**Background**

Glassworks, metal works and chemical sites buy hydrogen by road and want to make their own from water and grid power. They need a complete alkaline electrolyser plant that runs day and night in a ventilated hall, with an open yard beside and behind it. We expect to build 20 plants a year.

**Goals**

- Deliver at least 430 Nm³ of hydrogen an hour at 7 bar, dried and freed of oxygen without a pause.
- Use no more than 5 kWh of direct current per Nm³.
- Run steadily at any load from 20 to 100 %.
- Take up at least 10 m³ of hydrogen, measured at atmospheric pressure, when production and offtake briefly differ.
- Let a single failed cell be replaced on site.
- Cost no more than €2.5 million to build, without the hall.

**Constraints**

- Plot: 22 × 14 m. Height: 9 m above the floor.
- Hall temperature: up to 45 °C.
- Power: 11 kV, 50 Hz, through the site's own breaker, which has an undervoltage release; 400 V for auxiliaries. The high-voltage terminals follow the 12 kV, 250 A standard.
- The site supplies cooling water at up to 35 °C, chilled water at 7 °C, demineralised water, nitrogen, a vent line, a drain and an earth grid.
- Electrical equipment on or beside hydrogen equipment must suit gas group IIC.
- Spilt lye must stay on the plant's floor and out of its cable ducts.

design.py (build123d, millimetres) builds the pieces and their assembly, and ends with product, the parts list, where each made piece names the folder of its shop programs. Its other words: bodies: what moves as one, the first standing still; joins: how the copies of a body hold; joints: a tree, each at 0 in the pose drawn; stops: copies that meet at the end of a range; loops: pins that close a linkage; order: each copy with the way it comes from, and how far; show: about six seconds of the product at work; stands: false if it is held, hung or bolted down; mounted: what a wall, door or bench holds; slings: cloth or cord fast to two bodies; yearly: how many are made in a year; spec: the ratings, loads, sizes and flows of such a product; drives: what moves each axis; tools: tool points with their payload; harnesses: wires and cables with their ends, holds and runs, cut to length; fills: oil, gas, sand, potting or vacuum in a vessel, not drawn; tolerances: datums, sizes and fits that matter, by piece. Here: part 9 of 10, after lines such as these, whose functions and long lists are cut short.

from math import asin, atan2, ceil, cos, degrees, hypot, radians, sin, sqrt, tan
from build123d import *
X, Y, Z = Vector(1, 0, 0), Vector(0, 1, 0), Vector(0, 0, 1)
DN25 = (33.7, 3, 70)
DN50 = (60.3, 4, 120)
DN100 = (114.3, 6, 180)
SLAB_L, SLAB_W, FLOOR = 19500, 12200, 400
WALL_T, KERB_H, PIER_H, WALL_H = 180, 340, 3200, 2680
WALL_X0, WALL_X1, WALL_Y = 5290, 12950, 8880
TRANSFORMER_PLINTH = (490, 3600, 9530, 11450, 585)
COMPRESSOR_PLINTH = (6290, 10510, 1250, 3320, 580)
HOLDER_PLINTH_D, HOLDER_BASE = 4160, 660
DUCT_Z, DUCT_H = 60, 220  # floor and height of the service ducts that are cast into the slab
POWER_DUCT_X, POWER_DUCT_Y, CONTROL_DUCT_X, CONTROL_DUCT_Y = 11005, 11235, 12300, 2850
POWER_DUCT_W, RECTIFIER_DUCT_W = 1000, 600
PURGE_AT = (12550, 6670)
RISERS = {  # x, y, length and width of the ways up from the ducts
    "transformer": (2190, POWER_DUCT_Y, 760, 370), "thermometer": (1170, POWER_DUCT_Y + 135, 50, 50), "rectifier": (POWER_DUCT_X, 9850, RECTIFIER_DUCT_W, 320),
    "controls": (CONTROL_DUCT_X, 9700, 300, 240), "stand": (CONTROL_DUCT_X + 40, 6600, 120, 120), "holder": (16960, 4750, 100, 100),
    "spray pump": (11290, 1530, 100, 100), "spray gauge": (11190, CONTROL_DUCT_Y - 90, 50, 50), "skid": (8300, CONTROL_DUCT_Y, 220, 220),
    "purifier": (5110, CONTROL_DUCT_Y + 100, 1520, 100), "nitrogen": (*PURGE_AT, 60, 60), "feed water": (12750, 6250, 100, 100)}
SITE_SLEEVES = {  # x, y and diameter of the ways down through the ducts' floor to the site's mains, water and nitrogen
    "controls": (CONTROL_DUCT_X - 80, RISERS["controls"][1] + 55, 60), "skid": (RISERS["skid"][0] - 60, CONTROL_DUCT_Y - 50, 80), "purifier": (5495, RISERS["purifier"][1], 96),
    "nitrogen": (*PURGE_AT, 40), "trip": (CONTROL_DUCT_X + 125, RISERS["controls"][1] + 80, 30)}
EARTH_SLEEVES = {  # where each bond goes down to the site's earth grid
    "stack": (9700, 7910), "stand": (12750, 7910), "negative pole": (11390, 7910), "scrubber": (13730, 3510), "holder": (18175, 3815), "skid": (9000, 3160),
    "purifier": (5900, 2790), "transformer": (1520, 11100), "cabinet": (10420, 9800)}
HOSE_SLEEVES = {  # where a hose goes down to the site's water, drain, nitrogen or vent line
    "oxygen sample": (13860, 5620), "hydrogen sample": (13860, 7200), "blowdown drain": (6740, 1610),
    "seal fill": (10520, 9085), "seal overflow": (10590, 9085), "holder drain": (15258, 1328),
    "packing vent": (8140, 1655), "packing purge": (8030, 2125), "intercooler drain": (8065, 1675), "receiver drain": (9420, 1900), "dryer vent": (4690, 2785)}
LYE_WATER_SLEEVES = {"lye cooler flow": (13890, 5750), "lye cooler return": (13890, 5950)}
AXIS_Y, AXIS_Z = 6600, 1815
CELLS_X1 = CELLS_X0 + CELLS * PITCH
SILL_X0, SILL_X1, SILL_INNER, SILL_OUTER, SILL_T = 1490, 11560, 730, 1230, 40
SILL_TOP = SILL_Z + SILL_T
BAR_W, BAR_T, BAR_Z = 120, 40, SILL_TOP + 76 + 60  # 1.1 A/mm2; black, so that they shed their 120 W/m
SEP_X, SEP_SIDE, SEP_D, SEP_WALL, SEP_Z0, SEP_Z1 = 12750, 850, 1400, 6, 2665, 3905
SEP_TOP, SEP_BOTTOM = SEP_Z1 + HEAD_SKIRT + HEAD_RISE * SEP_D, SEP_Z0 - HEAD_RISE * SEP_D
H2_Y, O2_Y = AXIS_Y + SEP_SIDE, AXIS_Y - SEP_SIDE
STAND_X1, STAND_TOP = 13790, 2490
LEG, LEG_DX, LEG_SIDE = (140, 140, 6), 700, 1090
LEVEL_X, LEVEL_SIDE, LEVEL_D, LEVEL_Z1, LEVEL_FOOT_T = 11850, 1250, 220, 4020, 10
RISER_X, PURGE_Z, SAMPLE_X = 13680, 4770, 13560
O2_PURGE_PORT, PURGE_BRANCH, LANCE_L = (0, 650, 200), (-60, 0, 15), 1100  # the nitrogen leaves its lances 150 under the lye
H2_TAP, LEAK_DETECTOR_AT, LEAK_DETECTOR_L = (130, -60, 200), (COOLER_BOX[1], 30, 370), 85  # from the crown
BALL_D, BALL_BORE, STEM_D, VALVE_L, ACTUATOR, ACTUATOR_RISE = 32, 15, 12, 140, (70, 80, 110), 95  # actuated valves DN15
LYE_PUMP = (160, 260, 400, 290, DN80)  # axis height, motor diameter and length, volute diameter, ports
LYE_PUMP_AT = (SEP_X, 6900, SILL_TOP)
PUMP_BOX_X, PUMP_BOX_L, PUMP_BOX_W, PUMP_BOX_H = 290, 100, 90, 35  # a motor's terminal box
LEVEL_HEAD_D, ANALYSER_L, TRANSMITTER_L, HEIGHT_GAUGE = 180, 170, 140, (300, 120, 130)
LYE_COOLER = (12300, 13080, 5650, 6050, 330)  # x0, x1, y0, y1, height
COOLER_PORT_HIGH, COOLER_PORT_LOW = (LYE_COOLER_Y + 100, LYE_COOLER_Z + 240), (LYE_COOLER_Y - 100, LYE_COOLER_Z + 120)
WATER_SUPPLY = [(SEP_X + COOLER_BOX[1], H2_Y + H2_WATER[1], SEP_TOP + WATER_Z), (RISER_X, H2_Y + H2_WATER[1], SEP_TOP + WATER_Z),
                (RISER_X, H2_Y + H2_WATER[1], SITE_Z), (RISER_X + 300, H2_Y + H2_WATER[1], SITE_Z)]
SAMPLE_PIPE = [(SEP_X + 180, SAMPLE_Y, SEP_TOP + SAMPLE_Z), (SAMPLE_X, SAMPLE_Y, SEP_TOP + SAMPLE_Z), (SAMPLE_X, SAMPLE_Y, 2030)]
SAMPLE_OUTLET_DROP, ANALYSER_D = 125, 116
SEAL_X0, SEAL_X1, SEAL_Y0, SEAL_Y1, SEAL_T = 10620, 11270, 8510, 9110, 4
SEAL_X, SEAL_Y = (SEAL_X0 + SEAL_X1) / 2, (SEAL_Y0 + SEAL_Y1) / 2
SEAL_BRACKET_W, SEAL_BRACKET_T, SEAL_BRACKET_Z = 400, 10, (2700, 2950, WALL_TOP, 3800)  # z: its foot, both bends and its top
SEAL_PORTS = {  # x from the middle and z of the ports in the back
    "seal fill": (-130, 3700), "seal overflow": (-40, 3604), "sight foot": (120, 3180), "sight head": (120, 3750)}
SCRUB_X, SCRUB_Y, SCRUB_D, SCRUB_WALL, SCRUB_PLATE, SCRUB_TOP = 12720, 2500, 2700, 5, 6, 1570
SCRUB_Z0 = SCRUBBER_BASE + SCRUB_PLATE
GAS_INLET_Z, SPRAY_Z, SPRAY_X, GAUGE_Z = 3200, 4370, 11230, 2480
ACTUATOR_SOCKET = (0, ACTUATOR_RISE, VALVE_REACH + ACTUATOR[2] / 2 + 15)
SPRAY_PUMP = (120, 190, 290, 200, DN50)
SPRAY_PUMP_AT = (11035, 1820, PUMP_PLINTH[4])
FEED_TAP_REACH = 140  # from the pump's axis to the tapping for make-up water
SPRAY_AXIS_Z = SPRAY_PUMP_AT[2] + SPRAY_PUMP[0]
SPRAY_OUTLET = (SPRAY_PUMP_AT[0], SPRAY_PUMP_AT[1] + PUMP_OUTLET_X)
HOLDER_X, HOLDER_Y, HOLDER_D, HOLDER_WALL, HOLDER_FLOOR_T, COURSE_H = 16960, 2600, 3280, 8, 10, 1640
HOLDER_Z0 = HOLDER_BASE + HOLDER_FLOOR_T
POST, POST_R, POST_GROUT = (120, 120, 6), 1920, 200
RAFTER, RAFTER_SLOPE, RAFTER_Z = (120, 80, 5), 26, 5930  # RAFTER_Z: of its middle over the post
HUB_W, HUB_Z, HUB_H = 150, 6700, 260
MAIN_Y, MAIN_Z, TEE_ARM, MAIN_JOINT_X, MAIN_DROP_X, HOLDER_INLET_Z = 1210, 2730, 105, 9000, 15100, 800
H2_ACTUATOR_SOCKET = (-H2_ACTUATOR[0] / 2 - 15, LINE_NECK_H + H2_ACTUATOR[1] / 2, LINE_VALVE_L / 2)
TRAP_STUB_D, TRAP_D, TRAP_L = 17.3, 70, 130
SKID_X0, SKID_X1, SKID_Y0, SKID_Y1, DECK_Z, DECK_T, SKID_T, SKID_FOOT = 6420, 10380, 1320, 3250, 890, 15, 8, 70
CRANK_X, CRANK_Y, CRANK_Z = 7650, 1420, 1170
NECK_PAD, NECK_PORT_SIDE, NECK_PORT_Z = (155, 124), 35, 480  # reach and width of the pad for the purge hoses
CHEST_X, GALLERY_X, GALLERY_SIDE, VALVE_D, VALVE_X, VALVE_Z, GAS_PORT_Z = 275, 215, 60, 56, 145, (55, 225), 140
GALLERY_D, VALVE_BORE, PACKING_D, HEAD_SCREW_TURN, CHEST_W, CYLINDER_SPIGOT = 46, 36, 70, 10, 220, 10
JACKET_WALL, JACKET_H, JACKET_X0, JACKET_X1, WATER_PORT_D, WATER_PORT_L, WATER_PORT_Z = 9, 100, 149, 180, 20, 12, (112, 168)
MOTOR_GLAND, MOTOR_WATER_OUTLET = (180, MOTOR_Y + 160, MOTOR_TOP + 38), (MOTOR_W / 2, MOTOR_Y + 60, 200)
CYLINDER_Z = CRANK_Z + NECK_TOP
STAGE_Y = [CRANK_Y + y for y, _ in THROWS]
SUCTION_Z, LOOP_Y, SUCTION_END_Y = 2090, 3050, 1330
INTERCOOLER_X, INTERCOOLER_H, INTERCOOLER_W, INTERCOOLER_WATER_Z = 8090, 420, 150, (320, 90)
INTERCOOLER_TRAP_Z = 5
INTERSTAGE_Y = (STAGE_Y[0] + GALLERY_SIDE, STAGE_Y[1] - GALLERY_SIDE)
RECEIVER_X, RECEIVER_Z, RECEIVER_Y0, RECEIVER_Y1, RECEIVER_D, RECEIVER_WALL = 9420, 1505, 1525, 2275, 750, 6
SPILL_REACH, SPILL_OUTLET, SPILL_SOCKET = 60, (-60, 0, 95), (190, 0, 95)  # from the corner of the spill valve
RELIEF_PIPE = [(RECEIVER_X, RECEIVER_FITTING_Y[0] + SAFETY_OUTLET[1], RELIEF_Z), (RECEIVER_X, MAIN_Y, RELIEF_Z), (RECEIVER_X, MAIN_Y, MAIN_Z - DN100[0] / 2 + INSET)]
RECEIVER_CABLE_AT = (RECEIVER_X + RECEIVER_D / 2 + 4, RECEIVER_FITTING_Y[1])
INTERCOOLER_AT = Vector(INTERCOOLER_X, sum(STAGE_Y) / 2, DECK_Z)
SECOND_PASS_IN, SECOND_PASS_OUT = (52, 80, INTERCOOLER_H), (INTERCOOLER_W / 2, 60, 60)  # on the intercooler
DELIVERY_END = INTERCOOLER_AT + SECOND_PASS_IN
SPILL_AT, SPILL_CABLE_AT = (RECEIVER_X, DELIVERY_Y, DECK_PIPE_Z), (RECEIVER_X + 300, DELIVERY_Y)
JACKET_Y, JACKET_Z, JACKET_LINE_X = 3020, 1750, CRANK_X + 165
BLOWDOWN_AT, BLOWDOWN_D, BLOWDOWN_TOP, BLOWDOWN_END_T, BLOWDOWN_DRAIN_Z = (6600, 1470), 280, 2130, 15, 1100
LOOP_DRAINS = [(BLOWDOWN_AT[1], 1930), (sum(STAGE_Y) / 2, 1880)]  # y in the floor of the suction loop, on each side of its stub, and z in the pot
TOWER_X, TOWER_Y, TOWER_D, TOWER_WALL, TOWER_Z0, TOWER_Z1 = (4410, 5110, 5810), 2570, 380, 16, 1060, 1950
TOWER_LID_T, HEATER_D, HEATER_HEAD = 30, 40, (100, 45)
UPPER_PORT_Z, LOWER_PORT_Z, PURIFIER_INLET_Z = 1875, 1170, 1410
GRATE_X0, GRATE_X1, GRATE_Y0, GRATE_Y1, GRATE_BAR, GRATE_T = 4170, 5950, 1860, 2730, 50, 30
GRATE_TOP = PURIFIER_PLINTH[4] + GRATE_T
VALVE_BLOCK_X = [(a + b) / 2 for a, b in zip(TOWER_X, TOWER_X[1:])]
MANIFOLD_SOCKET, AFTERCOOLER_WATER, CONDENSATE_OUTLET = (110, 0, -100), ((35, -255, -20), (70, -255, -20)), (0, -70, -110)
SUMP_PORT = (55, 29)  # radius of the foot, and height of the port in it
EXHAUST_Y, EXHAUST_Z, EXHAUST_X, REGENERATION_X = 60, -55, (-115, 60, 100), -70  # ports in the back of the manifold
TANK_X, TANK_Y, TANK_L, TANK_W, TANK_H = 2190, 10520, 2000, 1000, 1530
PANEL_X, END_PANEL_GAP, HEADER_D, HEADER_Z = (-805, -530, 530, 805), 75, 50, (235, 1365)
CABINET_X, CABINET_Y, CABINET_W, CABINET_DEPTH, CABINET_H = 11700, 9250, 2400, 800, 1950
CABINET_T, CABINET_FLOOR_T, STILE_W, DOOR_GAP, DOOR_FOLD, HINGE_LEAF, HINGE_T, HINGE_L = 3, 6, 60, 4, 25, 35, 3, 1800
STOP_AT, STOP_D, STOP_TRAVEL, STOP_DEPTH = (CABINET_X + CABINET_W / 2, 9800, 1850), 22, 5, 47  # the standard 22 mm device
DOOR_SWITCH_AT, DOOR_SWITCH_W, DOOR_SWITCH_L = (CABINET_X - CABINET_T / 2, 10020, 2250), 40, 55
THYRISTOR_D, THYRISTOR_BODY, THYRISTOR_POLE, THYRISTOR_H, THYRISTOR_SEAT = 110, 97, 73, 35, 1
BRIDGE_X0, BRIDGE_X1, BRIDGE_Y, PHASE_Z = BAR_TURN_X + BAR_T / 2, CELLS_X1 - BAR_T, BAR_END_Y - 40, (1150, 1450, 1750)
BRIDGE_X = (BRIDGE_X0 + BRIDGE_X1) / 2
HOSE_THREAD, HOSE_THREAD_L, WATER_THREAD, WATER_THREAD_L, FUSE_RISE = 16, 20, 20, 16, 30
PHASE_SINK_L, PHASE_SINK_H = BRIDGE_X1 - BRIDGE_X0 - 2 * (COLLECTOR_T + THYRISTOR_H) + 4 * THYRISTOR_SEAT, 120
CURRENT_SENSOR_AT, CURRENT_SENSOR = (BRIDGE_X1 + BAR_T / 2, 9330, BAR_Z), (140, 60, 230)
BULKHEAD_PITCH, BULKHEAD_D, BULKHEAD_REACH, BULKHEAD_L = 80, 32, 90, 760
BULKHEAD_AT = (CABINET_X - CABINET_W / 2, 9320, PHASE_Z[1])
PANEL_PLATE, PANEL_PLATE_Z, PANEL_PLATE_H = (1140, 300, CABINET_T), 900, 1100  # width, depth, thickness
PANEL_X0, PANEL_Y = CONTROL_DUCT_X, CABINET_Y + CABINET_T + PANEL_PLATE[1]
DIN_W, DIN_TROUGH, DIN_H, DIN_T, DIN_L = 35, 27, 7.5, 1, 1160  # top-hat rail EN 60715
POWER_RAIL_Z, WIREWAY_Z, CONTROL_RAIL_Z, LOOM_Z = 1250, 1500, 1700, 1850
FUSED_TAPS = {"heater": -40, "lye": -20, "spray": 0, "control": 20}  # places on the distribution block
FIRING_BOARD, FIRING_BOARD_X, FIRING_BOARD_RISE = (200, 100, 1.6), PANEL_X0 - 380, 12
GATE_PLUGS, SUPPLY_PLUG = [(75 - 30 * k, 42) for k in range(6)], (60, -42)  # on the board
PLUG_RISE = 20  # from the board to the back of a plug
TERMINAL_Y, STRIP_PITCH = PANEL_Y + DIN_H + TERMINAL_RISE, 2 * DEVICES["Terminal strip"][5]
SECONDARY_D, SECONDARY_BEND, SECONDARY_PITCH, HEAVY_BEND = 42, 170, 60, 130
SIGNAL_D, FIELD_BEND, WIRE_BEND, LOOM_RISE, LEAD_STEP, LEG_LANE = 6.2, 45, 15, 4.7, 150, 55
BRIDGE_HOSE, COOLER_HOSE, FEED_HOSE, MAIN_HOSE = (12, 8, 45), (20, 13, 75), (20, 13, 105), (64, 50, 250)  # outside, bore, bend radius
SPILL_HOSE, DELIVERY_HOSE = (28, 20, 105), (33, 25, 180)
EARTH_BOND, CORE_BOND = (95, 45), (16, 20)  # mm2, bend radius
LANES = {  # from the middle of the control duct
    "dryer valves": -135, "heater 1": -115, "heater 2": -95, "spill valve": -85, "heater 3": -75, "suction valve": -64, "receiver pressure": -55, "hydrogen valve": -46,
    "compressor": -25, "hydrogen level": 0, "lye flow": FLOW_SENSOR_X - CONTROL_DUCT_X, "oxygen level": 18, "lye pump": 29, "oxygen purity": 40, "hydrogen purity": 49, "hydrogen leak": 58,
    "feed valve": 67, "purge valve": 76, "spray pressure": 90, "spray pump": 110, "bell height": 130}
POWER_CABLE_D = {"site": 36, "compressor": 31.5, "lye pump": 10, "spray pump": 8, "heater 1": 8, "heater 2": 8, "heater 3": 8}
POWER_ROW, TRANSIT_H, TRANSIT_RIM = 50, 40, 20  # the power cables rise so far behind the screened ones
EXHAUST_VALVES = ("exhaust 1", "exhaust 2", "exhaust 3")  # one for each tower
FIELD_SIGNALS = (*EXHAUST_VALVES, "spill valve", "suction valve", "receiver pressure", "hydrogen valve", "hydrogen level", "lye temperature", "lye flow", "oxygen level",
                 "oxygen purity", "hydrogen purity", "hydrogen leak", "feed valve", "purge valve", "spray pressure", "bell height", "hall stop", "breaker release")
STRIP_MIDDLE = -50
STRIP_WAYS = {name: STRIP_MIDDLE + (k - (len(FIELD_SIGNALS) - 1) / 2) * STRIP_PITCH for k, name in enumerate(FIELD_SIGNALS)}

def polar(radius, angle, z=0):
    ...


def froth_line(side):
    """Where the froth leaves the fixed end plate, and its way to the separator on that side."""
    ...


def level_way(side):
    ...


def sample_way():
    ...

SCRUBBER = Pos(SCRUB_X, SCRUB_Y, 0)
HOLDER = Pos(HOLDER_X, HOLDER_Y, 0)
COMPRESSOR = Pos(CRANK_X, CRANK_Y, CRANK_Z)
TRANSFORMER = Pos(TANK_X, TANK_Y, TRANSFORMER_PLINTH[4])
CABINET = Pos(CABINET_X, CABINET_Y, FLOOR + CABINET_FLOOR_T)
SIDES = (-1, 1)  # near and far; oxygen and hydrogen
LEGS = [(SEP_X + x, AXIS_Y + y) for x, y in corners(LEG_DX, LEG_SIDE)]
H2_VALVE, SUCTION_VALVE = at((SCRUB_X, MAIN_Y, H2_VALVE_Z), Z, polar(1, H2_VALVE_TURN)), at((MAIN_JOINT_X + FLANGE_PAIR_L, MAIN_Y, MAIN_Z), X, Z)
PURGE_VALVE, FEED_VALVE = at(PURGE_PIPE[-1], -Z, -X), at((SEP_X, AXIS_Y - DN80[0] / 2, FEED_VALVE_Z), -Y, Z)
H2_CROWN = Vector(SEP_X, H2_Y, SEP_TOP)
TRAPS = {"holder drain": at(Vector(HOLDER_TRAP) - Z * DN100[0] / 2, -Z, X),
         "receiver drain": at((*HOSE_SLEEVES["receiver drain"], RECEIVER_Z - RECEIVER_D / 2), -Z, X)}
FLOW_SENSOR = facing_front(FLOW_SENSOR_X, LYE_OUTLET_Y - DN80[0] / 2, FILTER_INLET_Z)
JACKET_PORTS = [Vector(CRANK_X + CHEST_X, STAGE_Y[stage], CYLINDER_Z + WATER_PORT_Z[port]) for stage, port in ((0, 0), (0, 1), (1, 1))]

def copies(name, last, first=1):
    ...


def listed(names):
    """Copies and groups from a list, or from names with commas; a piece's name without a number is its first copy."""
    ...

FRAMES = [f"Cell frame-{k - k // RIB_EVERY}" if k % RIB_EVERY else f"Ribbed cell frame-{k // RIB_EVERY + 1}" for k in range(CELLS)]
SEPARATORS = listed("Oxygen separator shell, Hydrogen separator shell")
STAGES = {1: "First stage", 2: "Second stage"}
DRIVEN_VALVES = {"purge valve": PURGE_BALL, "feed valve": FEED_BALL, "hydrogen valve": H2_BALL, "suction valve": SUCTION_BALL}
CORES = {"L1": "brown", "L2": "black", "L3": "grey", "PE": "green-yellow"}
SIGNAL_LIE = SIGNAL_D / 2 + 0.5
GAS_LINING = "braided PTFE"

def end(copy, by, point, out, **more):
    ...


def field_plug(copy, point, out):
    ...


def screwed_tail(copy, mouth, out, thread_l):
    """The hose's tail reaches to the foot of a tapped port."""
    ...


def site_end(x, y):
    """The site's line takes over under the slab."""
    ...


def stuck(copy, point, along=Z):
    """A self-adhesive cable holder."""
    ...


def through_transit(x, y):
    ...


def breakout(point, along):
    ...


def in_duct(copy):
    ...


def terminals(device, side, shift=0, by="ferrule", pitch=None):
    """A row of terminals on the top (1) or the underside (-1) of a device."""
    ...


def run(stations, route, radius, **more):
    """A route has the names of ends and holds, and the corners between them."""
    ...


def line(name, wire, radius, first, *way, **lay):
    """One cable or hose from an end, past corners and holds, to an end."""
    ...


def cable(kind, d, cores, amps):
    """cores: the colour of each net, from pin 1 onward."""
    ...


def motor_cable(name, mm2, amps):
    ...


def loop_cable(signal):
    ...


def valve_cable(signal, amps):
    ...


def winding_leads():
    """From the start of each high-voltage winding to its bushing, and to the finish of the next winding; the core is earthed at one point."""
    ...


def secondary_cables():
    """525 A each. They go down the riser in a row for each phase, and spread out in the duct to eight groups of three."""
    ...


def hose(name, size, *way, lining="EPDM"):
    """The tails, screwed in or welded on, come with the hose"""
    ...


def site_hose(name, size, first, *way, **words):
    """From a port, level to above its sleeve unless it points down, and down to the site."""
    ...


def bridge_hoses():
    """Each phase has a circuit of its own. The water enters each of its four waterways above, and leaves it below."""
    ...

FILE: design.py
def compressor_hoses():
    """Jackets and intercooler in series; these and the motor go on to the site's water."""
    def port(copy, *point):
        return end(copy, "fitting", point, X)

    cooler, (low, high) = INTERCOOLER_X + INTERCOOLER_W / 2, [CYLINDER_Z + z for z in WATER_PORT_Z]
    (near, far), (inlet, outlet), (drop_x, drop_y, _) = STAGE_Y, [DECK_Z + z for z in INTERCOOLER_WATER_Z], SITE_SLEEVES["skid"]
    (inner, outer), motor = [drop_x + s * COOLER_HOSE[0] for s in SIDES], COMPRESSOR.position + MOTOR_WATER_OUTLET
    first_in, first_out, second_out = [screwed_tail(f"{STAGES[k]} cylinder", place, X, WATER_PORT_L) for k, place in zip((1, 1, 2), JACKET_PORTS)]
    tap, second_in = Vector(JACKET_LINE_X, JACKET_Y - DN50[0] / 2, JACKET_Z), Vector(JACKET_LINE_X, far + CHEST_W / 2, CYLINDER_Z + GAS_PORT_Z)
    yield hose("Jacket flow", COOLER_HOSE, end("Jacket water pipe", "fitting", tap, -Y), tap - Y * 250, second_in + Y * 250, screwed_tail("Second stage cylinder", second_in, Y, WATER_PORT_L))
    yield hose("Jacket link", COOLER_HOSE, second_out, (inner - 20, far, high), (inner - 20, near, low), first_in)
    yield hose("Intercooler flow", COOLER_HOSE, first_out, (outer, near, high), (outer, INTERSTAGE_Y[0], inlet), port("Intercooler", cooler, INTERSTAGE_Y[0], inlet))
    yield hose("Intercooler return", COOLER_HOSE, port("Intercooler", cooler, INTERSTAGE_Y[1], outlet), (outer, INTERSTAGE_Y[1], outlet), (outer, drop_y, outlet),
               site_end(outer, drop_y))
    yield hose("Motor return", COOLER_HOSE, port("Compressor motor case", *motor), (inner, motor.Y, motor.Z), (inner, drop_y, outlet), site_end(inner, drop_y))


def purifier_hoses():
    for name, offset in zip(("Aftercooler flow", "Aftercooler return", "Condensate drain"), (*AFTERCOOLER_WATER, CONDENSATE_OUTLET)):
        start, drop_y, z = Vector(VALVE_BLOCK_X[1], TOWER_Y, LOWER_PORT_Z) + offset, RISERS["purifier"][1], GRATE_TOP + COOLER_HOSE[0] / 2 + 1
        yield hose(name, COOLER_HOSE, end("Water separator", "fitting", start, -Z), (start.X, start.Y, z), (start.X, drop_y, z), site_end(start.X, drop_y))


def supply_hoses():
    """Nitrogen from the site, and 440 l of make-up water an hour from the scrubber's tank, beside the spray pump's cable at first, then through a duct of its own."""
    purge, feed = [(valve * Pos(0, 0, VALVE_L)).position for valve in (PURGE_VALVE, FEED_VALVE)]
    yield hose("Nitrogen", COOLER_HOSE, end("Purge valve body", "fitting", purge, -Z), site_end(*PURGE_AT))
    (x, y, _, _), rise_y, floor = RISERS["spray pump"], RISERS["feed water"][1], DUCT_Z + COOLER_HOSE[0] / 2 + 0.5
    tap, riser = Vector(*SPRAY_OUTLET, SPRAY_AXIS_Z) + X * FEED_TAP_REACH, Vector(x + 30, y - 30)
    yield hose("Feed water", FEED_HOSE, end("Spray pump casing", "fitting", tap, X), (riser.X, tap.Y, tap.Z), riser + Z * (FLOOR + 100), riser + Z * floor,
               (feed.X, riser.Y, floor), (feed.X, rise_y, floor), (feed.X, rise_y, feed.Z), end("Feed valve body", "fitting", feed, -Y))


def separator_hoses():
    """The lye cooler has the site's water to itself, 17 m3 an hour."""
    for name, port in zip(LYE_WATER_SLEEVES, (COOLER_PORT_LOW, COOLER_PORT_HIGH)):
        yield site_hose(name, MAIN_HOSE, end("Lye cooler", "fitting", (LYE_COOLER[1] + 60, *port), X))
    yield site_hose("oxygen sample", BRIDGE_HOSE, end("Gas analyser", "fitting", sample_way() * ANALYSER_D / 2 - Z * SAMPLE_OUTLET_DROP + SAMPLE_PIPE[-1], sample_way()), lining=GAS_LINING)

    outlet, lane = H2_CROWN + H2_TAP + (SAMPLE_OUTLET_DROP, 0, -ANALYSER_D / 2), Vector(RISER_X, WATER_SUPPLY[0][1] - (DN50[0] + BRIDGE_HOSE[0] + 1) / 2)
    yield site_hose("hydrogen sample", BRIDGE_HOSE, end("Hydrogen purity analyser", "fitting", outlet, -Z), outlet - Z * 70, lane + (-250, 0, outlet.Z - 100), lane + Z * (outlet.Z - 120),
                    *[stuck("Water supply pipe", lane + Z * z) for z in range(4100, 1100, -480)], lane + Z * 1100, (*HOSE_SLEEVES["hydrogen sample"], SILL_TOP + 100), lining=GAS_LINING)

    branch, port, lane = (PURGE_VALVE * Pos(PURGE_BRANCH)).position, Vector(SEP_X, O2_Y, SEP_TOP) + O2_PURGE_PORT, Vector(PURGE_AT) + X * (DN50[0] + COOLER_HOSE[0] + 1) / 2
    yield hose("Oxygen purge", COOLER_HOSE, end("Purge valve body", "fitting", branch, X), branch + X * 90, branch + (90, 0, 150), lane + Z * (branch.Z + 400),
               *[stuck("Purge pipe", lane + Z * z) for z in range(1700, 4300, 500)], lane + Z * port.Z, (port.X, lane.Y, port.Z), end("Oxygen cooler", "fitting", port, Y), lining=GAS_LINING)


def seal_hoses():
    """A trickle of water keeps the oxygen seal filled to its overflow; a clear hose shows the level."""
    ports = {name: Vector(SEAL_X + dx, SEAL_Y1 + SEAL_BRACKET_T, z) for name, (dx, z) in SEAL_PORTS.items()}
    ends, out = {name: end("Seal bracket", "fitting", port, Y) for name, port in ports.items()}, Y * 110
    for name, turn in (("seal fill", 2950), ("seal overflow", 2850)):
        wall = Vector(HOSE_SLEEVES[name][0], WALL_Y + WALL_T + COOLER_HOSE[0] / 2 + 0.5)
        yield site_hose(name, COOLER_HOSE, ends[name], ports[name] + out, (ports[name].X, ports[name].Y + out.Y, turn), wall + Z * (turn - 400),
                        *[stuck("Back wall", wall + Z * z) for z in range(2300, FLOOR + 500, -420)])
    yield hose("Seal level", BRIDGE_HOSE, ends["sight foot"], ports["sight foot"] + out, ports["sight head"] + out, ends["sight head"], lining="clear PU")


def packing_hoses():
    """Nitrogen sweeps both distance pieces in turn, and takes what the packings leak to the vent."""
    vent, near, far, purge = [screwed_tail("Crankcase", (CRANK_X + NECK_PAD[0], y + side * NECK_PORT_SIDE, CRANK_Z + NECK_PORT_Z), X, HOSE_THREAD_L)
                              for y in STAGE_Y for side in SIDES]
    yield site_hose("packing purge", BRIDGE_HOSE, purge, lining=GAS_LINING)
    yield hose("Packing link", BRIDGE_HOSE, far, *[X * 105 + Vector(port["at"]) for port in (far, near)], near, lining=GAS_LINING)
    yield site_hose("packing vent", BRIDGE_HOSE, vent, lining=GAS_LINING)


def drain_hoses():
    """Each trap has a drain of its own."""
    for k, (name, trap) in enumerate(TRAPS.items(), 1):
        yield site_hose(name, BRIDGE_HOSE, end(f"Condensate trap-{k}", "fitting", trap.position - Z * TRAP_L, -Z), lining=GAS_LINING) | {"after": f"Condensate trap-{k}"}
    yield site_hose("intercooler drain", BRIDGE_HOSE, end("Intercooler", "fitting", (*HOSE_SLEEVES["intercooler drain"], DECK_Z + INTERCOOLER_TRAP_Z), -Z), lining=GAS_LINING)
    yield hose("Blowdown line", COOLER_HOSE, end("Suction loop", "fitting", (CRANK_X - DN100[0] / 2, BLOWDOWN_AT[1], SUCTION_Z), -X),
               end("Blowdown shell", "fitting", (BLOWDOWN_AT[0] + BLOWDOWN_D / 2, BLOWDOWN_AT[1], SUCTION_Z), X), lining=GAS_LINING)
    for k, (y, z) in enumerate(LOOP_DRAINS, 1):
        floor, pot = Vector(CRANK_X, y, SUCTION_Z - DN100[0] / 2), Vector(*BLOWDOWN_AT, z) + X * BLOWDOWN_D / 2
        yield hose(f"Suction drain {k}", BRIDGE_HOSE, end("Suction loop", "fitting", floor, -Z), floor - Z * 60, floor - (220, 0, 75), pot + X * 100,
                   end("Blowdown shell", "fitting", pot, X), lining=GAS_LINING)
    yield site_hose("blowdown drain", BRIDGE_HOSE, end("Blowdown trap", "fitting", (*HOSE_SLEEVES["blowdown drain"], BLOWDOWN_DRAIN_Z - TRAP_L), -Z),
                    lining=GAS_LINING) | {"after": "Blowdown trap-1"}


def spill_hoses():
    """The cooled delivery goes to the spill valve; what the compressor delivers beyond the cells' output goes from there back to the suction."""
    cooler, inlet, deck = INTERCOOLER_AT + SECOND_PASS_OUT, Vector(SPILL_AT) - X * SPILL_REACH, DECK_Z + DELIVERY_HOSE[0] / 2 + 0.5
    yield hose("Delivery", DELIVERY_HOSE, end("Intercooler", "fitting", cooler, X), cooler + X * 80, (cooler.X + 300, cooler.Y, deck), (inlet.X - 500, cooler.Y, deck), inlet - X * 120,
               end("Spill valve", "fitting", inlet, -X, after="Spill valve-1"), lining=GAS_LINING) | {"after": "Intercooler-1"}
    valve, loop, deck = Vector(SPILL_AT) + SPILL_OUTLET, Vector(CRANK_X + DN100[0] / 2, INTERCOOLER_AT.Y, SUCTION_Z), DECK_Z + SPILL_HOSE[0] / 2 + 0.5
    riser = INTERCOOLER_AT + (INTERCOOLER_W / 2 + SPILL_HOSE[0] / 2 + 0.5, -70, 0)
    yield hose("Spill return", SPILL_HOSE, end("Spill valve", "fitting", valve, -X, after="Spill valve-1"), valve - X * 100, (valve.X - 400, riser.Y, deck), (riser.X, riser.Y, deck),
               riser + Z * INTERCOOLER_H, (DELIVERY_END.X, loop.Y, CYLINDER_Z), (DELIVERY_END.X, loop.Y, loop.Z),
               end("Suction loop", "fitting", loop, X, after="@suction loop"), lining=GAS_LINING) | {"after": "Intercooler-1"}


def dryer_hoses():
    back = Vector(VALVE_BLOCK_X[0], TOWER_Y + EXHAUST_Y, LOWER_PORT_Z + EXHAUST_Z)
    for k, (x, dx) in enumerate(zip(TOWER_X, EXHAUST_X), 1):
        sump, valve, lane = Vector(x, TOWER_Y + SUMP_PORT[0], GRATE_TOP + SUMP_PORT[1]), back + X * dx, back.Y + 60 + 20 * k
        yield hose(f"Sump blowdown {k}", BRIDGE_HOSE, end(f"Tower sump-{k}", "fitting", sump, Y, after="@purifier base"), (x, lane, sump.Z), (valve.X, lane, valve.Z),
                   end("Dryer manifold", "fitting", valve, Y), lining=GAS_LINING)
    yield site_hose("dryer vent", COOLER_HOSE, end("Dryer manifold", "fitting", back + X * REGENERATION_X, Y), lining=GAS_LINING)


def earth_bond(name, size, first, *way):
    mm2, radius = size
    ends = {"a": first, "b": way[-1]}
    return {"name": f"{name.capitalize()} bond", "ends": ends, "runs": [run(ends, ["a", *way[:-1], "b"], radius, dressed=True)],
            "wires": [["PE", "a.1", "b.1", f"{mm2} mm2 green-yellow"]]}


def earth_bonds():
    """Each is thermite-welded to a face that looks toward its sleeve."""
    sill, aslant = Vector(0, AXIS_Y + SILL_OUTER, SILL_TOP - 10), polar(1, 45)
    faces = {"stack": ("Sill-2", sill, Y),
             "stand": ("Stand base", sill, Y),
             "negative pole": ("Negative busbar", Vector(CELLS_X1, 0, BAR_Z), X),
             "scrubber": ("Scrubber shell", SCRUBBER.position + polar(SCRUB_D / 2, 45, SCRUB_Z0 + 60), aslant),
             "holder": ("Holder lower course", HOLDER.position + polar(HOLDER_D / 2, 45, HOLDER_Z0 + 60), aslant),
             "skid": ("Skid side-2", Vector(0, SKID_Y1 - SKID_T, COMPRESSOR_PLINTH[4] + 60), -Y),
             "purifier": ("Purifier frame", Vector(0, GRATE_Y1, GRATE_TOP - 10), Y),
             "transformer": ("Tank trough", TRANSFORMER.position + (0, TANK_W / 2, 60), Y),
             "cabinet": ("Cabinet body", CABINET.position + (-CABINET_W / 2, 0, 60), -X)}
    covered = {"skid": "@skid frame", "transformer": "@transformer"}  # by the deck and the radiators
    for name, (copy, face, out) in faces.items():
        corner = Vector(*EARTH_SLEEVES[name], face.Z)
        bond = earth_bond(name, EARTH_BOND, end(copy, "weld", corner - out * (corner - face).dot(out), out), corner, site_end(corner.X, corner.Y))
        yield bond | {"after": covered[name]} if name in covered else bond


def field_line(name, wire, radius, first, duct, *way):
    """From a device down through the cabinet's floor; duct has the corners (x, y) of its lane, and way leads on from the riser."""
    x, lane_x, floor = first["at"][0], duct[0][0], DUCT_Z + wire["d"] / 2 + 0.5
    riser_y = RISERS["controls"][1] - (0 if "screened" in wire["kind"] else POWER_ROW)
    return line(name, wire, radius, first | {"after": "@panel"}, (x, TERMINAL_Y, PANEL_PLATE_Z + 50), (x, riser_y, PANEL_PLATE_Z - 100), (lane_x, riser_y, FLOOR + 130),
                through_transit(lane_x, riser_y), *[(*corner, floor) for corner in [(lane_x, riser_y), *duct]], *way)


def side_lane(name, to_y):
    return [(CONTROL_DUCT_X + LANES[name], to_y)]


def front_lane(name, to_x, sweep=0):
    """Round the corner of the control duct; a stiff cable sweeps across it."""
    x, y = CONTROL_DUCT_X + LANES[name], CONTROL_DUCT_Y - LANES[name]
    return [(x, y + sweep), (x - sweep, y), (to_x, y)] if sweep else [(x, y), (to_x, y)]


def power_cables():
    switch, (x, y, _) = terminals("Main switch", -1, by="screw"), SITE_SLEEVES["controls"]
    yield line("Site supply", cable("4x70 cable", POWER_CABLE_D["site"], CORES, 128), HEAVY_BEND, switch, (switch["at"][0], TERMINAL_Y, PANEL_PLATE_Z + 100),
               (switch["at"][0], y, PANEL_PLATE_Z - 100), (x, y, FLOOR + 130), through_transit(x, y), site_end(x, y))

    gland, x = COMPRESSOR.position + MOTOR_GLAND, RISERS["skid"][0]
    yield field_line("Compressor supply", motor_cable("compressor", 50, 100), SECONDARY_BEND, terminals("Soft starter", -1, by="screw"), front_lane("compressor", x, 220),
                     (x, gland.Y, gland.Z - 260), (x - 260, gland.Y, gland.Z), end("Compressor motor case", "mould", gland, X))

    duct, box = side_lane("lye pump", AXIS_Y), Vector(LYE_PUMP_AT) + (-PUMP_BOX_W / 2, PUMP_BOX_X, LYE_PUMP[0] + LYE_PUMP[1] / 2 + PUMP_BOX_H / 2)
    on_base = [(*corner, SILL_TOP + 6) for corner in (duct[-1], (duct[-1][0], box.Y), (box.X - 170, box.Y))]
    yield field_line("Lye pump supply", motor_cable("lye pump", 2.5, 11), FIELD_BEND, terminals("Lye pump starter", -1), duct,
                     *on_base, box - X * 170, end("Lye pump casing", "mould", box, -X))

    x, box = RISERS["spray pump"][0], Vector(SPRAY_PUMP_AT) + (PUMP_BOX_W / 2, -PUMP_BOX_X, SPRAY_PUMP[0] + SPRAY_PUMP[1] / 2 + PUMP_BOX_H / 2)
    yield field_line("Spray pump supply", motor_cable("spray pump", 1.5, 3.3), HEAVY_BEND, terminals("Spray pump starter", -1), [*side_lane("spray pump", box.Y), (x, box.Y)],
                     (x, box.Y, box.Z), end("Spray pump casing", "mould", box, X))

    for k, x in enumerate(TOWER_X, 1):
        duct, z = front_lane(f"heater {k}", x), TOWER_Z1 + TOWER_LID_T + HEATER_HEAD[1] / 2
        yield field_line(f"Heater {k} supply", cable("3x1.5 silicone cable", POWER_CABLE_D[f"heater {k}"], {f"heater {k} A": "brown", f"heater {k} B": "black", "PE": CORES["PE"]}, 7.5), FIELD_BEND,
                         terminals("Heater controller", -1, (k - 2) * 30), duct, (*duct[-1], z), end(f"Tower heater-{k}", "mould", (x, TOWER_Y + HEATER_HEAD[0] / 2, z), Y))


def signal_line(name, *way, wire=None):
    return field_line(name.capitalize(), wire or loop_cable(name), FIELD_BEND, terminals("Terminal strip", -1, STRIP_WAYS[name]), *way)

def signal_cables():
    lie, sill = SIGNAL_LIE, SILL_TOP + SIGNAL_LIE

    socket = Vector(VALVE_BLOCK_X[0], TOWER_Y, LOWER_PORT_Z) + MANIFOLD_SOCKET
    duct = front_lane("dryer valves", socket.X)
    cores = dict(zip((*EXHAUST_VALVES[:2], "GND", EXHAUST_VALVES[2]), ("brown", "white", "blue", "black")))
    yield field_line("Dryer valves", cable("4x0.5 screened cable", SIGNAL_D, cores, 0.9), FIELD_BEND, terminals("Terminal strip", -1, STRIP_WAYS[EXHAUST_VALVES[1]]), duct,
                     *[(socket.X, y, GRATE_TOP + lie) for y in (duct[-1][1], socket.Y)], field_plug("Dryer manifold", socket, -Z)) | {"after": "Dryer manifold-1"}

    duct, socket = front_lane("receiver pressure", RISERS["skid"][0] + 80), Vector(RECEIVER_X, RECEIVER_CABLE_AT[1], RECEIVER_Z + RECEIVER_D / 2 + TRANSMITTER_L)
    yield signal_line("receiver pressure", duct, (*duct[-1], COMPRESSOR_PLINTH[4] + 20), (*RECEIVER_CABLE_AT, COMPRESSOR_PLINTH[4] + lie),
                      stuck("Receiver shell", (*RECEIVER_CABLE_AT, RECEIVER_Z)), (*RECEIVER_CABLE_AT, RECEIVER_Z + 160), socket + (80, 0, 100), socket + Z * 100,
                      field_plug("Pressure transmitter-2", socket, Z))
    duct, socket = front_lane("spill valve", RISERS["skid"][0] + 95), Vector(SPILL_AT) + SPILL_SOCKET
    yield signal_line("spill valve", duct, (*duct[-1], COMPRESSOR_PLINTH[4] + 20), (*SPILL_CABLE_AT, COMPRESSOR_PLINTH[4] + lie), (*SPILL_CABLE_AT, socket.Z),
                      field_plug("Spill valve", socket, X), wire=valve_cable("spill valve", 0.9)) | {"after": "Spill valve-1"}

    (suction, actuator), out = [(valve * Pos(H2_ACTUATOR_SOCKET)).position for valve in (SUCTION_VALVE, H2_VALVE)], -H2_VALVE.x_axis.direction
    crook = Vector(RELIEF_PIPE[1]) + (Y + Z) * (DN25[0] / 2 + lie)
    relief, main = Vector(RELIEF_PIPE[1]) + X * (DN25[0] / 2 + lie), Vector(RECEIVER_X, MAIN_Y + DN100[0] / 2 + lie, MAIN_Z)
    onward = {"suction valve": (1, 1, [crook + (220, 640, -30), crook + Y * 480, stuck("Relief pipe", crook + Y * 200, Y), crook + Y * 60, crook + Z * 60, stuck("Relief pipe", crook + Z * 250),
                                       crook + Z * 380, crook + (-100, 0, 460), suction - Z * 130, field_plug("Suction valve body", suction, -Z)]),
              "hydrogen valve": (-1, 1, [relief + (200, 600, -60), relief + Y * 420, stuck("Relief pipe", relief + Y * 300, Y), relief,
                                         *[stuck("Relief pipe", relief + Z * rise) for rise in (150, 500)], relief + Z * 600, main + (60, 0, -70), main + X * 130,
                                         *[stuck("Suction main", main + X * reach, X) for reach in range(250, 3000, 450)], main + X * 3020, actuator + out * 110,
                                         field_plug("Hydrogen valve body", actuator, out)])}
    for name, (side, amps, way) in onward.items():  # beside the pressure's cable, up the receiver
        duct, foot = front_lane(name, RISERS["skid"][0] + 80 + side * 15), Vector(RECEIVER_CABLE_AT) + Y * side * 14
        yield signal_line(name, duct, (*duct[-1], COMPRESSOR_PLINTH[4] + 20), foot + Z * (COMPRESSOR_PLINTH[4] + lie), stuck("Receiver shell", foot + Z * RECEIVER_Z),
                          foot + Z * (RECEIVER_Z + 160), *way, wire=valve_cable(name, amps))

    duct, wall = front_lane("spray pressure", RISERS["spray gauge"][0]), Vector(SPRAY_X, SCRUB_Y + DN50[0] / 2 + lie)
    socket = Vector(SPRAY_X, SCRUB_Y + DN50[0] / 2 + TRANSMITTER_L, GAUGE_Z)
    yield signal_line("spray pressure", duct, (*duct[-1], 900), wall + Z * 1300, *[stuck("Spray pipe", wall + Z * z) for z in (1400, 1750, 2100)], wall + Z * 2200,
                      socket + (0, 100, -100), socket + Y * 100, field_plug("Pressure transmitter-1", socket, Y))

    for k, (name, side) in enumerate(zip(("oxygen level", "hydrogen level"), SIDES), 1):
        duct, leg, bend_y = side_lane(name, AXIS_Y), Vector(LEGS[k - 1]) - (LEG[0] / 2 + lie, side * LEG_LANE), AXIS_Y + side * (LEG_SIDE - 160)
        axis, back = Vector(LEVEL_X, AXIS_Y + side * LEVEL_SIDE), polar(1, 110)
        wall, clear, head = axis + back * (LEVEL_D / 2 + lie), axis + back * 190, Z * (LEVEL_Z1 + 130)
        yield signal_line(name, duct, (*duct[-1], sill), (duct[-1][0], bend_y, sill), (leg.X, bend_y, sill), leg + Z * sill,
                          *[stuck(f"Stand leg-{k}", leg + Z * z) for z in (900, 1400, 1900)], leg + Z * 2000, clear + Z * STAND_TOP, wall + Z * (STAND_TOP + 200),
                          *[stuck(f"Level pipe-{k}", wall + Z * z) for z in (2900, 3380, 3860)], wall + Z * 3920, clear + head - Z * 100, clear + head,
                          field_plug(f"Level transmitter-{k}", axis + back * LEVEL_HEAD_D / 2 + head, back))

    duct, leg, socket = side_lane("oxygen purity", AXIS_Y), Vector(LEGS[2]) + (LEG[0] / 2 + lie, -LEG_LANE), Vector(SAMPLE_PIPE[-1]) - Z * ANALYSER_L
    yield signal_line("oxygen purity", duct, (*duct[-1], sill), *[(x, AXIS_Y - 230, sill) for x in (duct[-1][0], leg.X)], leg + Z * sill,
                      *[stuck("Stand leg-3", leg + Z * z) for z in (900, 1400)], leg + Z * 1500, socket - Z * 120, field_plug("Gas analyser", socket, -Z))

    bend = Vector(WATER_SUPPLY[1])  # these two follow the cooling water up to the hydrogen cooler
    for name, copy, socket, beside, over in (("hydrogen purity", "Hydrogen purity analyser", H2_CROWN + H2_TAP + X * ANALYSER_L, -X, -Z),
                                             ("hydrogen leak", "Leak detector", H2_CROWN + LEAK_DETECTOR_AT + X * LEAK_DETECTOR_L, Y, Y)):
        duct, y, (upright, level) = side_lane(name, AXIS_Y), AXIS_Y + 290 - LANES[name], [bend + way * (DN50[0] / 2 + lie) for way in (beside, over)]
        yield signal_line(name, duct, (*duct[-1], sill), (duct[-1][0], y, sill), (upright.X, y, sill), (upright.X, upright.Y, sill),
                          *[stuck("Water supply pipe", upright - Z * drop) for drop in range(3600, 0, -480)], upright - Z * 110, level - X * 110,
                          stuck("Water supply pipe", level - X * 250, X), level - X * 350, socket + X * 130, field_plug(copy, socket, X))

    duct, socket = side_lane("lye flow", AXIS_Y), FLOW_SENSOR.position - Y * TRANSMITTER_L
    yield field_line("Lye flow", cable("4x0.5 screened cable", SIGNAL_D, {"+24V": "brown", "lye temperature": "white", "GND": "blue", "lye flow": "black"}, 0.1), FIELD_BEND,
                     terminals("Terminal strip", -1, STRIP_WAYS["lye flow"] - STRIP_PITCH / 2), duct, (*duct[-1], socket.Z), field_plug("Lye flow sensor", socket, -Y))

    for name, valve in (("feed valve", FEED_VALVE), ("purge valve", PURGE_VALVE)):
        duct, socket, out = side_lane(name, AXIS_Y), (valve * Pos(ACTUATOR_SOCKET)).position, valve.z_axis.direction
        drop = socket + out * 110
        yield signal_line(name, duct, (*duct[-1], sill), (duct[-1][0], drop.Y, sill), (drop.X, drop.Y, sill), drop,
                          field_plug(f"{name.capitalize()} body", socket, out), wire=valve_cable(name, 0.4))

    riser, up, out = RISERS["holder"][:2], (-Y).rotate(Axis.X, -RAFTER_SLOPE), polar(1, 45)
    post, eaves, hub = [HOLDER.position + offset for offset in ((POST[1] / 2 + lie, POST_R, 0), (RAFTER[1] / 2 + lie, POST_R, RAFTER_Z), (0, 0, HUB_Z + HUB_H + 40))]
    yield signal_line("bell height", [*side_lane("bell height", riser[1]), riser], (*riser, HOLDER_BASE + 40), post + (0, POST[0], HOLDER_BASE + 240), post + Z * (HOLDER_BASE + 400),
                      *[stuck("Holder post-2", post + Z * z) for z in range(1200, RAFTER_Z, 500)], post + Z * RAFTER_Z, eaves + up * 200,
                      *[stuck("Holder rafter-2", eaves + up * reach, up) for reach in (300, 900, 1500)], eaves + up * 1650, hub + out * 200,
                      field_plug("Height transmitter", hub + out * HEIGHT_GAUGE[1] / 2, out))


def wired(pins, size, amps, *pairs):
    """A wire for each net that the two ends of a pair share. pins: the nets of each end, from pin 1 onward; a pin takes one wire."""
    for a, b in pairs:
        for net in [net for net in dict.fromkeys(pins[a]) if net and net in pins[b]]:
            numbers = [pins[name].index(net) for name in (a, b)]
            pins[a][numbers[0]] = pins[b][numbers[1]] = None
            yield [net, f"{a}.{numbers[0] + 1}", f"{b}.{numbers[1] + 1}", f"{size} mm2 {CORES.get(net.split()[-1], 'blue')}", 0 if net == "PE" else amps]


def link(name, a, b, nets, size, amps):
    """Wires in an arch between the tops of two neighbours."""
    ends, top, radius = {"a": a, "b": b | {"row": list(-X)}}, max(a["at"][2], b["at"][2]) + 105, (b["at"][0] - a["at"][0]) / 2
    return {"name": name, "ends": ends, "runs": [run(ends, ["a", *[(side["at"][0], TERMINAL_Y, top) for side in (a, b)], "b"], radius, dressed=True)],
            "wires": list(wired({"a": list(nets), "b": list(nets)}, size, amps, "ab"))}


def board_plug(ref, x, y):
    return {"board": "Firing board-1", "ref": ref, "keyed": "coding pins",
            "at": [FIRING_BOARD_X - x, PANEL_Y + DIN_H + FIRING_BOARD_RISE + FIRING_BOARD[2] + PLUG_RISE, CONTROL_RAIL_Z + y], "out": list(Y)}


def panel_wiring():
    heaters, valves, site = [f"heat {k}" for k in (1, 2, 3)], [*EXHAUST_VALVES, "spill valve", *DRIVEN_VALVES], ["hall stop", "breaker release"]
    fused = {tap: [net if net == "PE" else f"{tap} {net}" for net in CORES] for tap in FUSED_TAPS}
    rows = {**{f"{tap} tap": (terminals("Distribution block", 1, place, pitch=5), fused[tap]) for tap, place in FUSED_TAPS.items()},
            "heater mains": (terminals("Heater controller", 1, -20), fused["heater"]),
            "heater inputs": (terminals("Heater controller", 1, 20), [*heaters, "GND"]),
            "soft starter": (terminals("Soft starter", 1, 40, pitch=5), ["run compressor", "SAFE", "GND"]),
            "lye starter": (terminals("Lye pump starter", 1), [*fused["lye"], "run lye pump", "GND"]),
            "spray starter": (terminals("Spray pump starter", 1), [*fused["spray"], "run spray pump", "GND"]),
            "strip supply": (terminals("Terminal strip", 1, 90, pitch=5.2), 4 * ["+24V"] + 8 * ["GND"]),
            "strip signals": (terminals("Terminal strip", 1, STRIP_MIDDLE, pitch=STRIP_PITCH), FIELD_SIGNALS),
            "board": (board_plug("J7", *SUPPLY_PLUG), ["+24V", "GND", "SAFE", "ANGLE"]),
            "outputs": (terminals("Controller", -1, -80), ["+24V", "GND", "SAFE", "ANGLE", "process trip", "run compressor", "run lye pump", "run spray pump", *heaters, *valves]),
            "inputs": (terminals("Controller", -1, 80), [name for name in FIELD_SIGNALS if name not in valves + site]),
            "relay": (terminals("Safety relay", -1), ["+24V", "GND", "SAFE", "SAFE", "SAFE", "process trip", *site]),
            "supply": (terminals("Power supply", -1, -20), ["+24V", "GND"]),
            "supply mains": (terminals("Power supply", -1, 20), fused["control"])}
    ends, pins = {name: row for name, (row, _) in rows.items()}, {name: list(nets) for name, (_, nets) in rows.items()}
    slots = sorted({row["at"][0] for row in ends.values()})
    holds = {f"slot {k}": breakout((x, TERMINAL_Y, WIREWAY_Z), X) for k, x in enumerate(slots[1:-1], 1)}
    x, y, z = ends["board"]["at"]
    bends = {"board": [(x, y + 25, z), (x, y + 25, z - 45), (x, TERMINAL_Y, z - 100)],
             "heater mains": [(slots[0], TERMINAL_Y, WIREWAY_Z)], "strip supply": [(slots[-1], TERMINAL_Y, WIREWAY_Z)]}
    routes = [[name, *bends.get(name, []), f"slot {min(max(1, slots.index(row['at'][0])), len(holds))}"] for name, row in ends.items()]
    yield {"name": "Panel", "ends": ends, "holds": holds,
           "runs": [run(holds, list(holds), 0, **in_duct("Wiring duct")), *[run(ends | holds, route, WIRE_BEND, dressed=True) for route in routes]],
           "wires": [*wired(pins, 4, 13, ("heater tap", "heater mains"), ("lye tap", "lye starter")),
                     *wired(pins, 2.5, 3.3, ("spray tap", "spray starter"), ("control tap", "supply mains")),
                     *wired(pins, 1.5, 7.5, ("supply", "strip supply"), ("strip supply", "relay"), ("relay", "outputs")),
                     *wired(pins, 0.75, 1, *[("strip supply", name) for name in ("outputs", "board", "heater inputs", "soft starter", "lye starter", "spray starter")],
                            *[("relay", name) for name in ("board", "soft starter", "strip signals")], ("strip signals", "inputs"),
                            *[("outputs", name) for name in ("board", "heater inputs", "soft starter", "lye starter", "spray starter", "strip signals")])]}
    yield link("Main link", terminals("Main switch", 1, by="screw"), terminals("Distribution block", 1, -85, "screw"), CORES, 95, 128)
    yield link("Starter link", terminals("Distribution block", 1, 90, "screw"), terminals("Soft starter", 1, -10, "screw"), CORES, 70, 100)


def stop_cable():
    button, relay = Vector(STOP_AT) - X * STOP_DEPTH, terminals("Safety relay", 1, 12)
    return line("Stop circuit", cable("4x0.75 cable", SIGNAL_D, dict(zip(("stop 11", "stop 12", "stop 21", "stop 22"), ("brown", "white", "blue", "black"))), 0.05), FIELD_BEND,
                end("Stop button body", "ferrule", button, -X, row=list(Z), pitch=4.5), (relay["at"][0], button.Y, button.Z), (relay["at"][0], TERMINAL_Y, button.Z), relay)


def trip_cable():
    """To the undervoltage release of the site's 11 kV breaker, and round the stop buttons at the doors of the hall."""
    strip, (x, y, _) = terminals("Terminal strip", -1, STRIP_WAYS["breaker release"] - STRIP_PITCH / 2), SITE_SLEEVES["trip"]
    return line("Site trip", cable("4x0.75 cable", SIGNAL_D, {"+24V": "brown", "hall stop": "white", "GND": "blue", "breaker release": "black"}, 0.3), FIELD_BEND,
                strip, (strip["at"][0], TERMINAL_Y, PANEL_PLATE_Z + 50), (x, y, FLOOR + 130), through_transit(x, y), site_end(x, y))


def gate_loom():
    """Up the back wall behind each side of the bridge, through the grommet, and along the plate above the board."""
    wall, front, top, turn_x = CABINET_Y + CABINET_T + LOOM_RISE - 1, PANEL_Y + LOOM_RISE, LOOM_Z + 60, CABINET_X - 40
    negative, positive = [BRIDGE_X + s * ((PHASE_SINK_L + THYRISTOR_H) / 2 - THYRISTOR_SEAT) for s in (1, -1)]
    ends, tails, wires = {}, [], []
    holds = {"across": stuck("Cabinet body", (BRIDGE_X, wall, top), X), "join": stuck("Cabinet body", (negative + 50, wall + 1, top), X),
             "turn": stuck("Cabinet body", (turn_x - 90, wall + 1, top), X), "entry": stuck("Mounting plate", (CABINET_X + 70, front, LOOM_Z), X)}
    for arm, plug in enumerate(GATE_PLUGS, 1):
        x, z, socket = negative if arm <= 3 else positive, PHASE_Z[(arm - 1) % 3], board_plug(f"J{arm}", *plug)
        plug_x, plug_y, plug_z = socket["at"]
        fork = (plug_x - 25, front, LOOM_Z)
        ends |= {f"gate {arm}": end(f"Thyristor-{arm}", "lead", (x, BRIDGE_Y, z + THYRISTOR_BODY / 2), Z, row=list(X), pitch=4, after="@bridge"), f"plug {arm}": socket}
        holds |= {f"wall {arm}": stuck("Cabinet body", (x, wall, z + 120)), f"plate {arm}": breakout(fork, X) if arm < 6 else stuck("Mounting plate", fork, X)}
        tails += [[f"gate {arm}", (x, BRIDGE_Y, z + 75), (x, wall, z + 75), f"wall {arm}"],
                  [f"plug {arm}", (plug_x, plug_y + 25, plug_z), (plug_x, plug_y + 25, plug_z + 45), (plug_x, front, LOOM_Z), f"plate {arm}"]]
        wires += [[f"{net}{arm}", f"gate {arm}.{pin}", f"plug {arm}.{pin}", f"0.75 mm2 {colour} silicone 600 V", 0.5] for pin, net, colour in ((1, "G", "white"), (2, "K", "red"))]
    trunks = [["wall 1", "wall 2", "wall 3", (negative, wall, top), "join", "turn", (turn_x, wall + 1, top), (turn_x, front, LOOM_Z), "entry",
               *[f"plate {arm}" for arm in range(1, 7)]],
              ["wall 4", "wall 5", "wall 6", (positive, wall, top), "across", "join"]]
    return {"name": "Gate loom", "ends": ends, "holds": holds, "wires": wires,
            "runs": [run(ends | holds, route, WIRE_BEND, cover=cover, dressed=True) for cover, routes in (("twisted", tails), ("ties", trunks)) for route in routes]}


def rectifier_sensor_cables():
    """Along the partition to the grommet, then one above the other along the plate."""
    lie = SIGNAL_LIE
    wall, front = CABINET_X - CABINET_T / 2 - lie, PANEL_Y + lie

    def along_plate(lane, last):
        z, x = LOOM_Z + 2 + lane * 8, last["at"][0]
        return [(wall - 60 - lane * 30, front, z), *[stuck("Mounting plate", (place, front, z), X) for place in range(x - 70, CABINET_X + 80, -200)[::-1]],
                (x, front, z), (x, TERMINAL_Y, z - 70), last]

    def to_panel(lane, y, heights, last):
        (turn_x, _, z), *_ = onward = along_plate(lane, last)
        return [*[stuck("Cabinet partition", (wall, y, height)) for height in heights[:-1]], (wall, y, heights[-1]), (turn_x, (y + front) / 2, (heights[-1] + z) / 2), *onward]

    gland = Vector(CURRENT_SENSOR_AT) + X * CURRENT_SENSOR[0] / 2
    yield line("Current", loop_cable("current"), FIELD_BEND, end("Current sensor", "mould", gland, X), gland + X * 100, (wall, gland.Y + 360, gland.Z),
               *to_panel(1, gland.Y + 360, (1100, 1350, 1550, 1600), terminals("Controller", 1, -60)))

    (x, drop_y), riser_y = RISERS["thermometer"][:2], RISERS["rectifier"][1] - 100
    lane_x, lane_y = POWER_DUCT_X + RECTIFIER_DUCT_W / 2 - 30, POWER_DUCT_Y + POWER_DUCT_W / 2 - 30
    gland, plinth_top, sill = Vector(x, TANK_Y + 180, TRANSFORMER_PLINTH[4] + HEADER_Z[0] + 130), TRANSFORMER_PLINTH[4] + lie, FLOOR + CABINET_FLOOR_T + lie
    yield line("Oil temperature", loop_cable("oil temperature"), FIELD_BEND, end("Marshalling box", "mould", gland, Y), gland + Y * 100, (x, gland.Y + 100, plinth_top),
               (x, drop_y, plinth_top), *[(*corner, DUCT_Z + lie) for corner in ((x, drop_y), (x, lane_y), (lane_x, lane_y), (lane_x, riser_y))], (lane_x, riser_y, sill), (wall, riser_y, sill),
               *to_panel(2, riser_y, (650, 950, 1250, 1550, 1600), terminals("Controller", 1)))

    gland, back, onward = Vector(BULKHEAD_AT) + (BULKHEAD_REACH / 2, 0, BULKHEAD_L / 2 + 15), CABINET_Y + CABINET_T + lie, along_plate(3, terminals("Controller", 1, 60))
    top = LOOM_Z + 130
    yield line("Water guard", loop_cable("bridge water"), FIELD_BEND, end("Water bulkhead", "mould", gland, Z), (gland.X, gland.Y, top), (gland.X + 150, back, top),
               *[stuck("Cabinet body", (gland.X + reach, back, top), X) for reach in (250, 570, 890)], (onward[0][0], back, top), *onward)

    gland = Vector(DOOR_SWITCH_AT) - (DOOR_SWITCH_W / 2, DOOR_SWITCH_L, 0)
    yield line("Door guard", cable("4x0.5 screened cable", SIGNAL_D, {"+24V": "brown", "guard 1": "white", "GND": "blue", "guard 2": "black"}, 0.05), FIELD_BEND,
               end("Door switch", "mould", gland, -Y), (gland.X, gland.Y - 100, gland.Z), (wall, gland.Y - 100, gland.Z - 100),
               *to_panel(4, gland.Y - 100, (2100, 2050), terminals("Safety relay", 1, -12)))


HARNESSES = [{"after": step, **harness} for step, harnesses in (
    ("Yoke clamp-2", winding_leads()), ("Clamp bolt-6", bridge_hoses()), ("Intercooler bolt-2", compressor_hoses()), ("Water separator-1", purifier_hoses()),
    ("Firing board-1", panel_wiring()), ("@panel", [*power_cables(), *signal_cables(), trip_cable()]), ("Stop button body-1", [gate_loom(), stop_cable(), *rectifier_sensor_cables()]),
    ("@transformer", secondary_cables()), ("Pump anchor-2", supply_hoses()), ("@sampler", separator_hoses()), ("Seal box anchor-2", seal_hoses()),
    ("@compressor", packing_hoses()), ("Dryer manifold-1", dryer_hoses()), ("@blowdown vessel", [*drain_hoses(), *spill_hoses()]),
    ("@cabinet", earth_bonds())) for harness in harnesses]


# ---------------------------------------------------------------- Order of assembly

LIFT = 8500  # the crane's hook clears the tallest vent


def put(names, way=Z, travel=LIFT):
    return {"put": listed(names), "from": list(way), "travel": travel}


def in_turn(names, way=Z, travel=LIFT):
    return [put([name], way, travel) for name in listed(names)]


def swung_in(names, *moves):
    """Lowered by the crane beside its place; the moves lead from its place to there."""
    return {"put": listed(names), "path": [list(move) for move in (*moves, Z * LIFT)]}


def poured(name):
    return {"put": listed(name), "in_place": "poured"}


def group(name, first, *steps):
    return {"group": name, "steps": [{"put": listed(first)}, *steps]}


def cell_steps(k):
    """The frame of cell k, and the plate with its electrodes in front of it."""
    frame = [group(f"frame {k}", f"Diaphragm-{k + 1}", put(FRAMES[k], X, 60)), swung_in([f"@frame {k}"], -X * 60)]
    electrodes = [group(f"plate {k}", f"Bipolar plate-{k}", put(f"Electrode pair-{k}", -Z, 1600)), swung_in([f"@plate {k}"], -X * 60)]
    return frame + electrodes if k else frame


def separator_steps(k, side):
    way = froth_line(side)[1]
    return [group(f"separator {k}", SEPARATORS[k - 1], put(f"Separator bottom-{k}", -Z), put(f"Separator head-{k}"), put(copies("Separator lug", 4 * k, 4 * k - 3), -Z)),
            put([f"@separator {k}"]),
            swung_in(f"Expansion joint-{k}", -way * 120),
            swung_in(f"Froth duct-{k}", X.cross(way) * side * 900),
            put(f"Level pipe foot-{k}"),
            swung_in(copies("Level link", 2 * k, 2 * k - 1), level_way(side) * 50),
            swung_in(f"Level pipe-{k}", level_way(side) * 50),
            *in_turn(f"Level transmitter-{k}, Level indicator-{k}")]
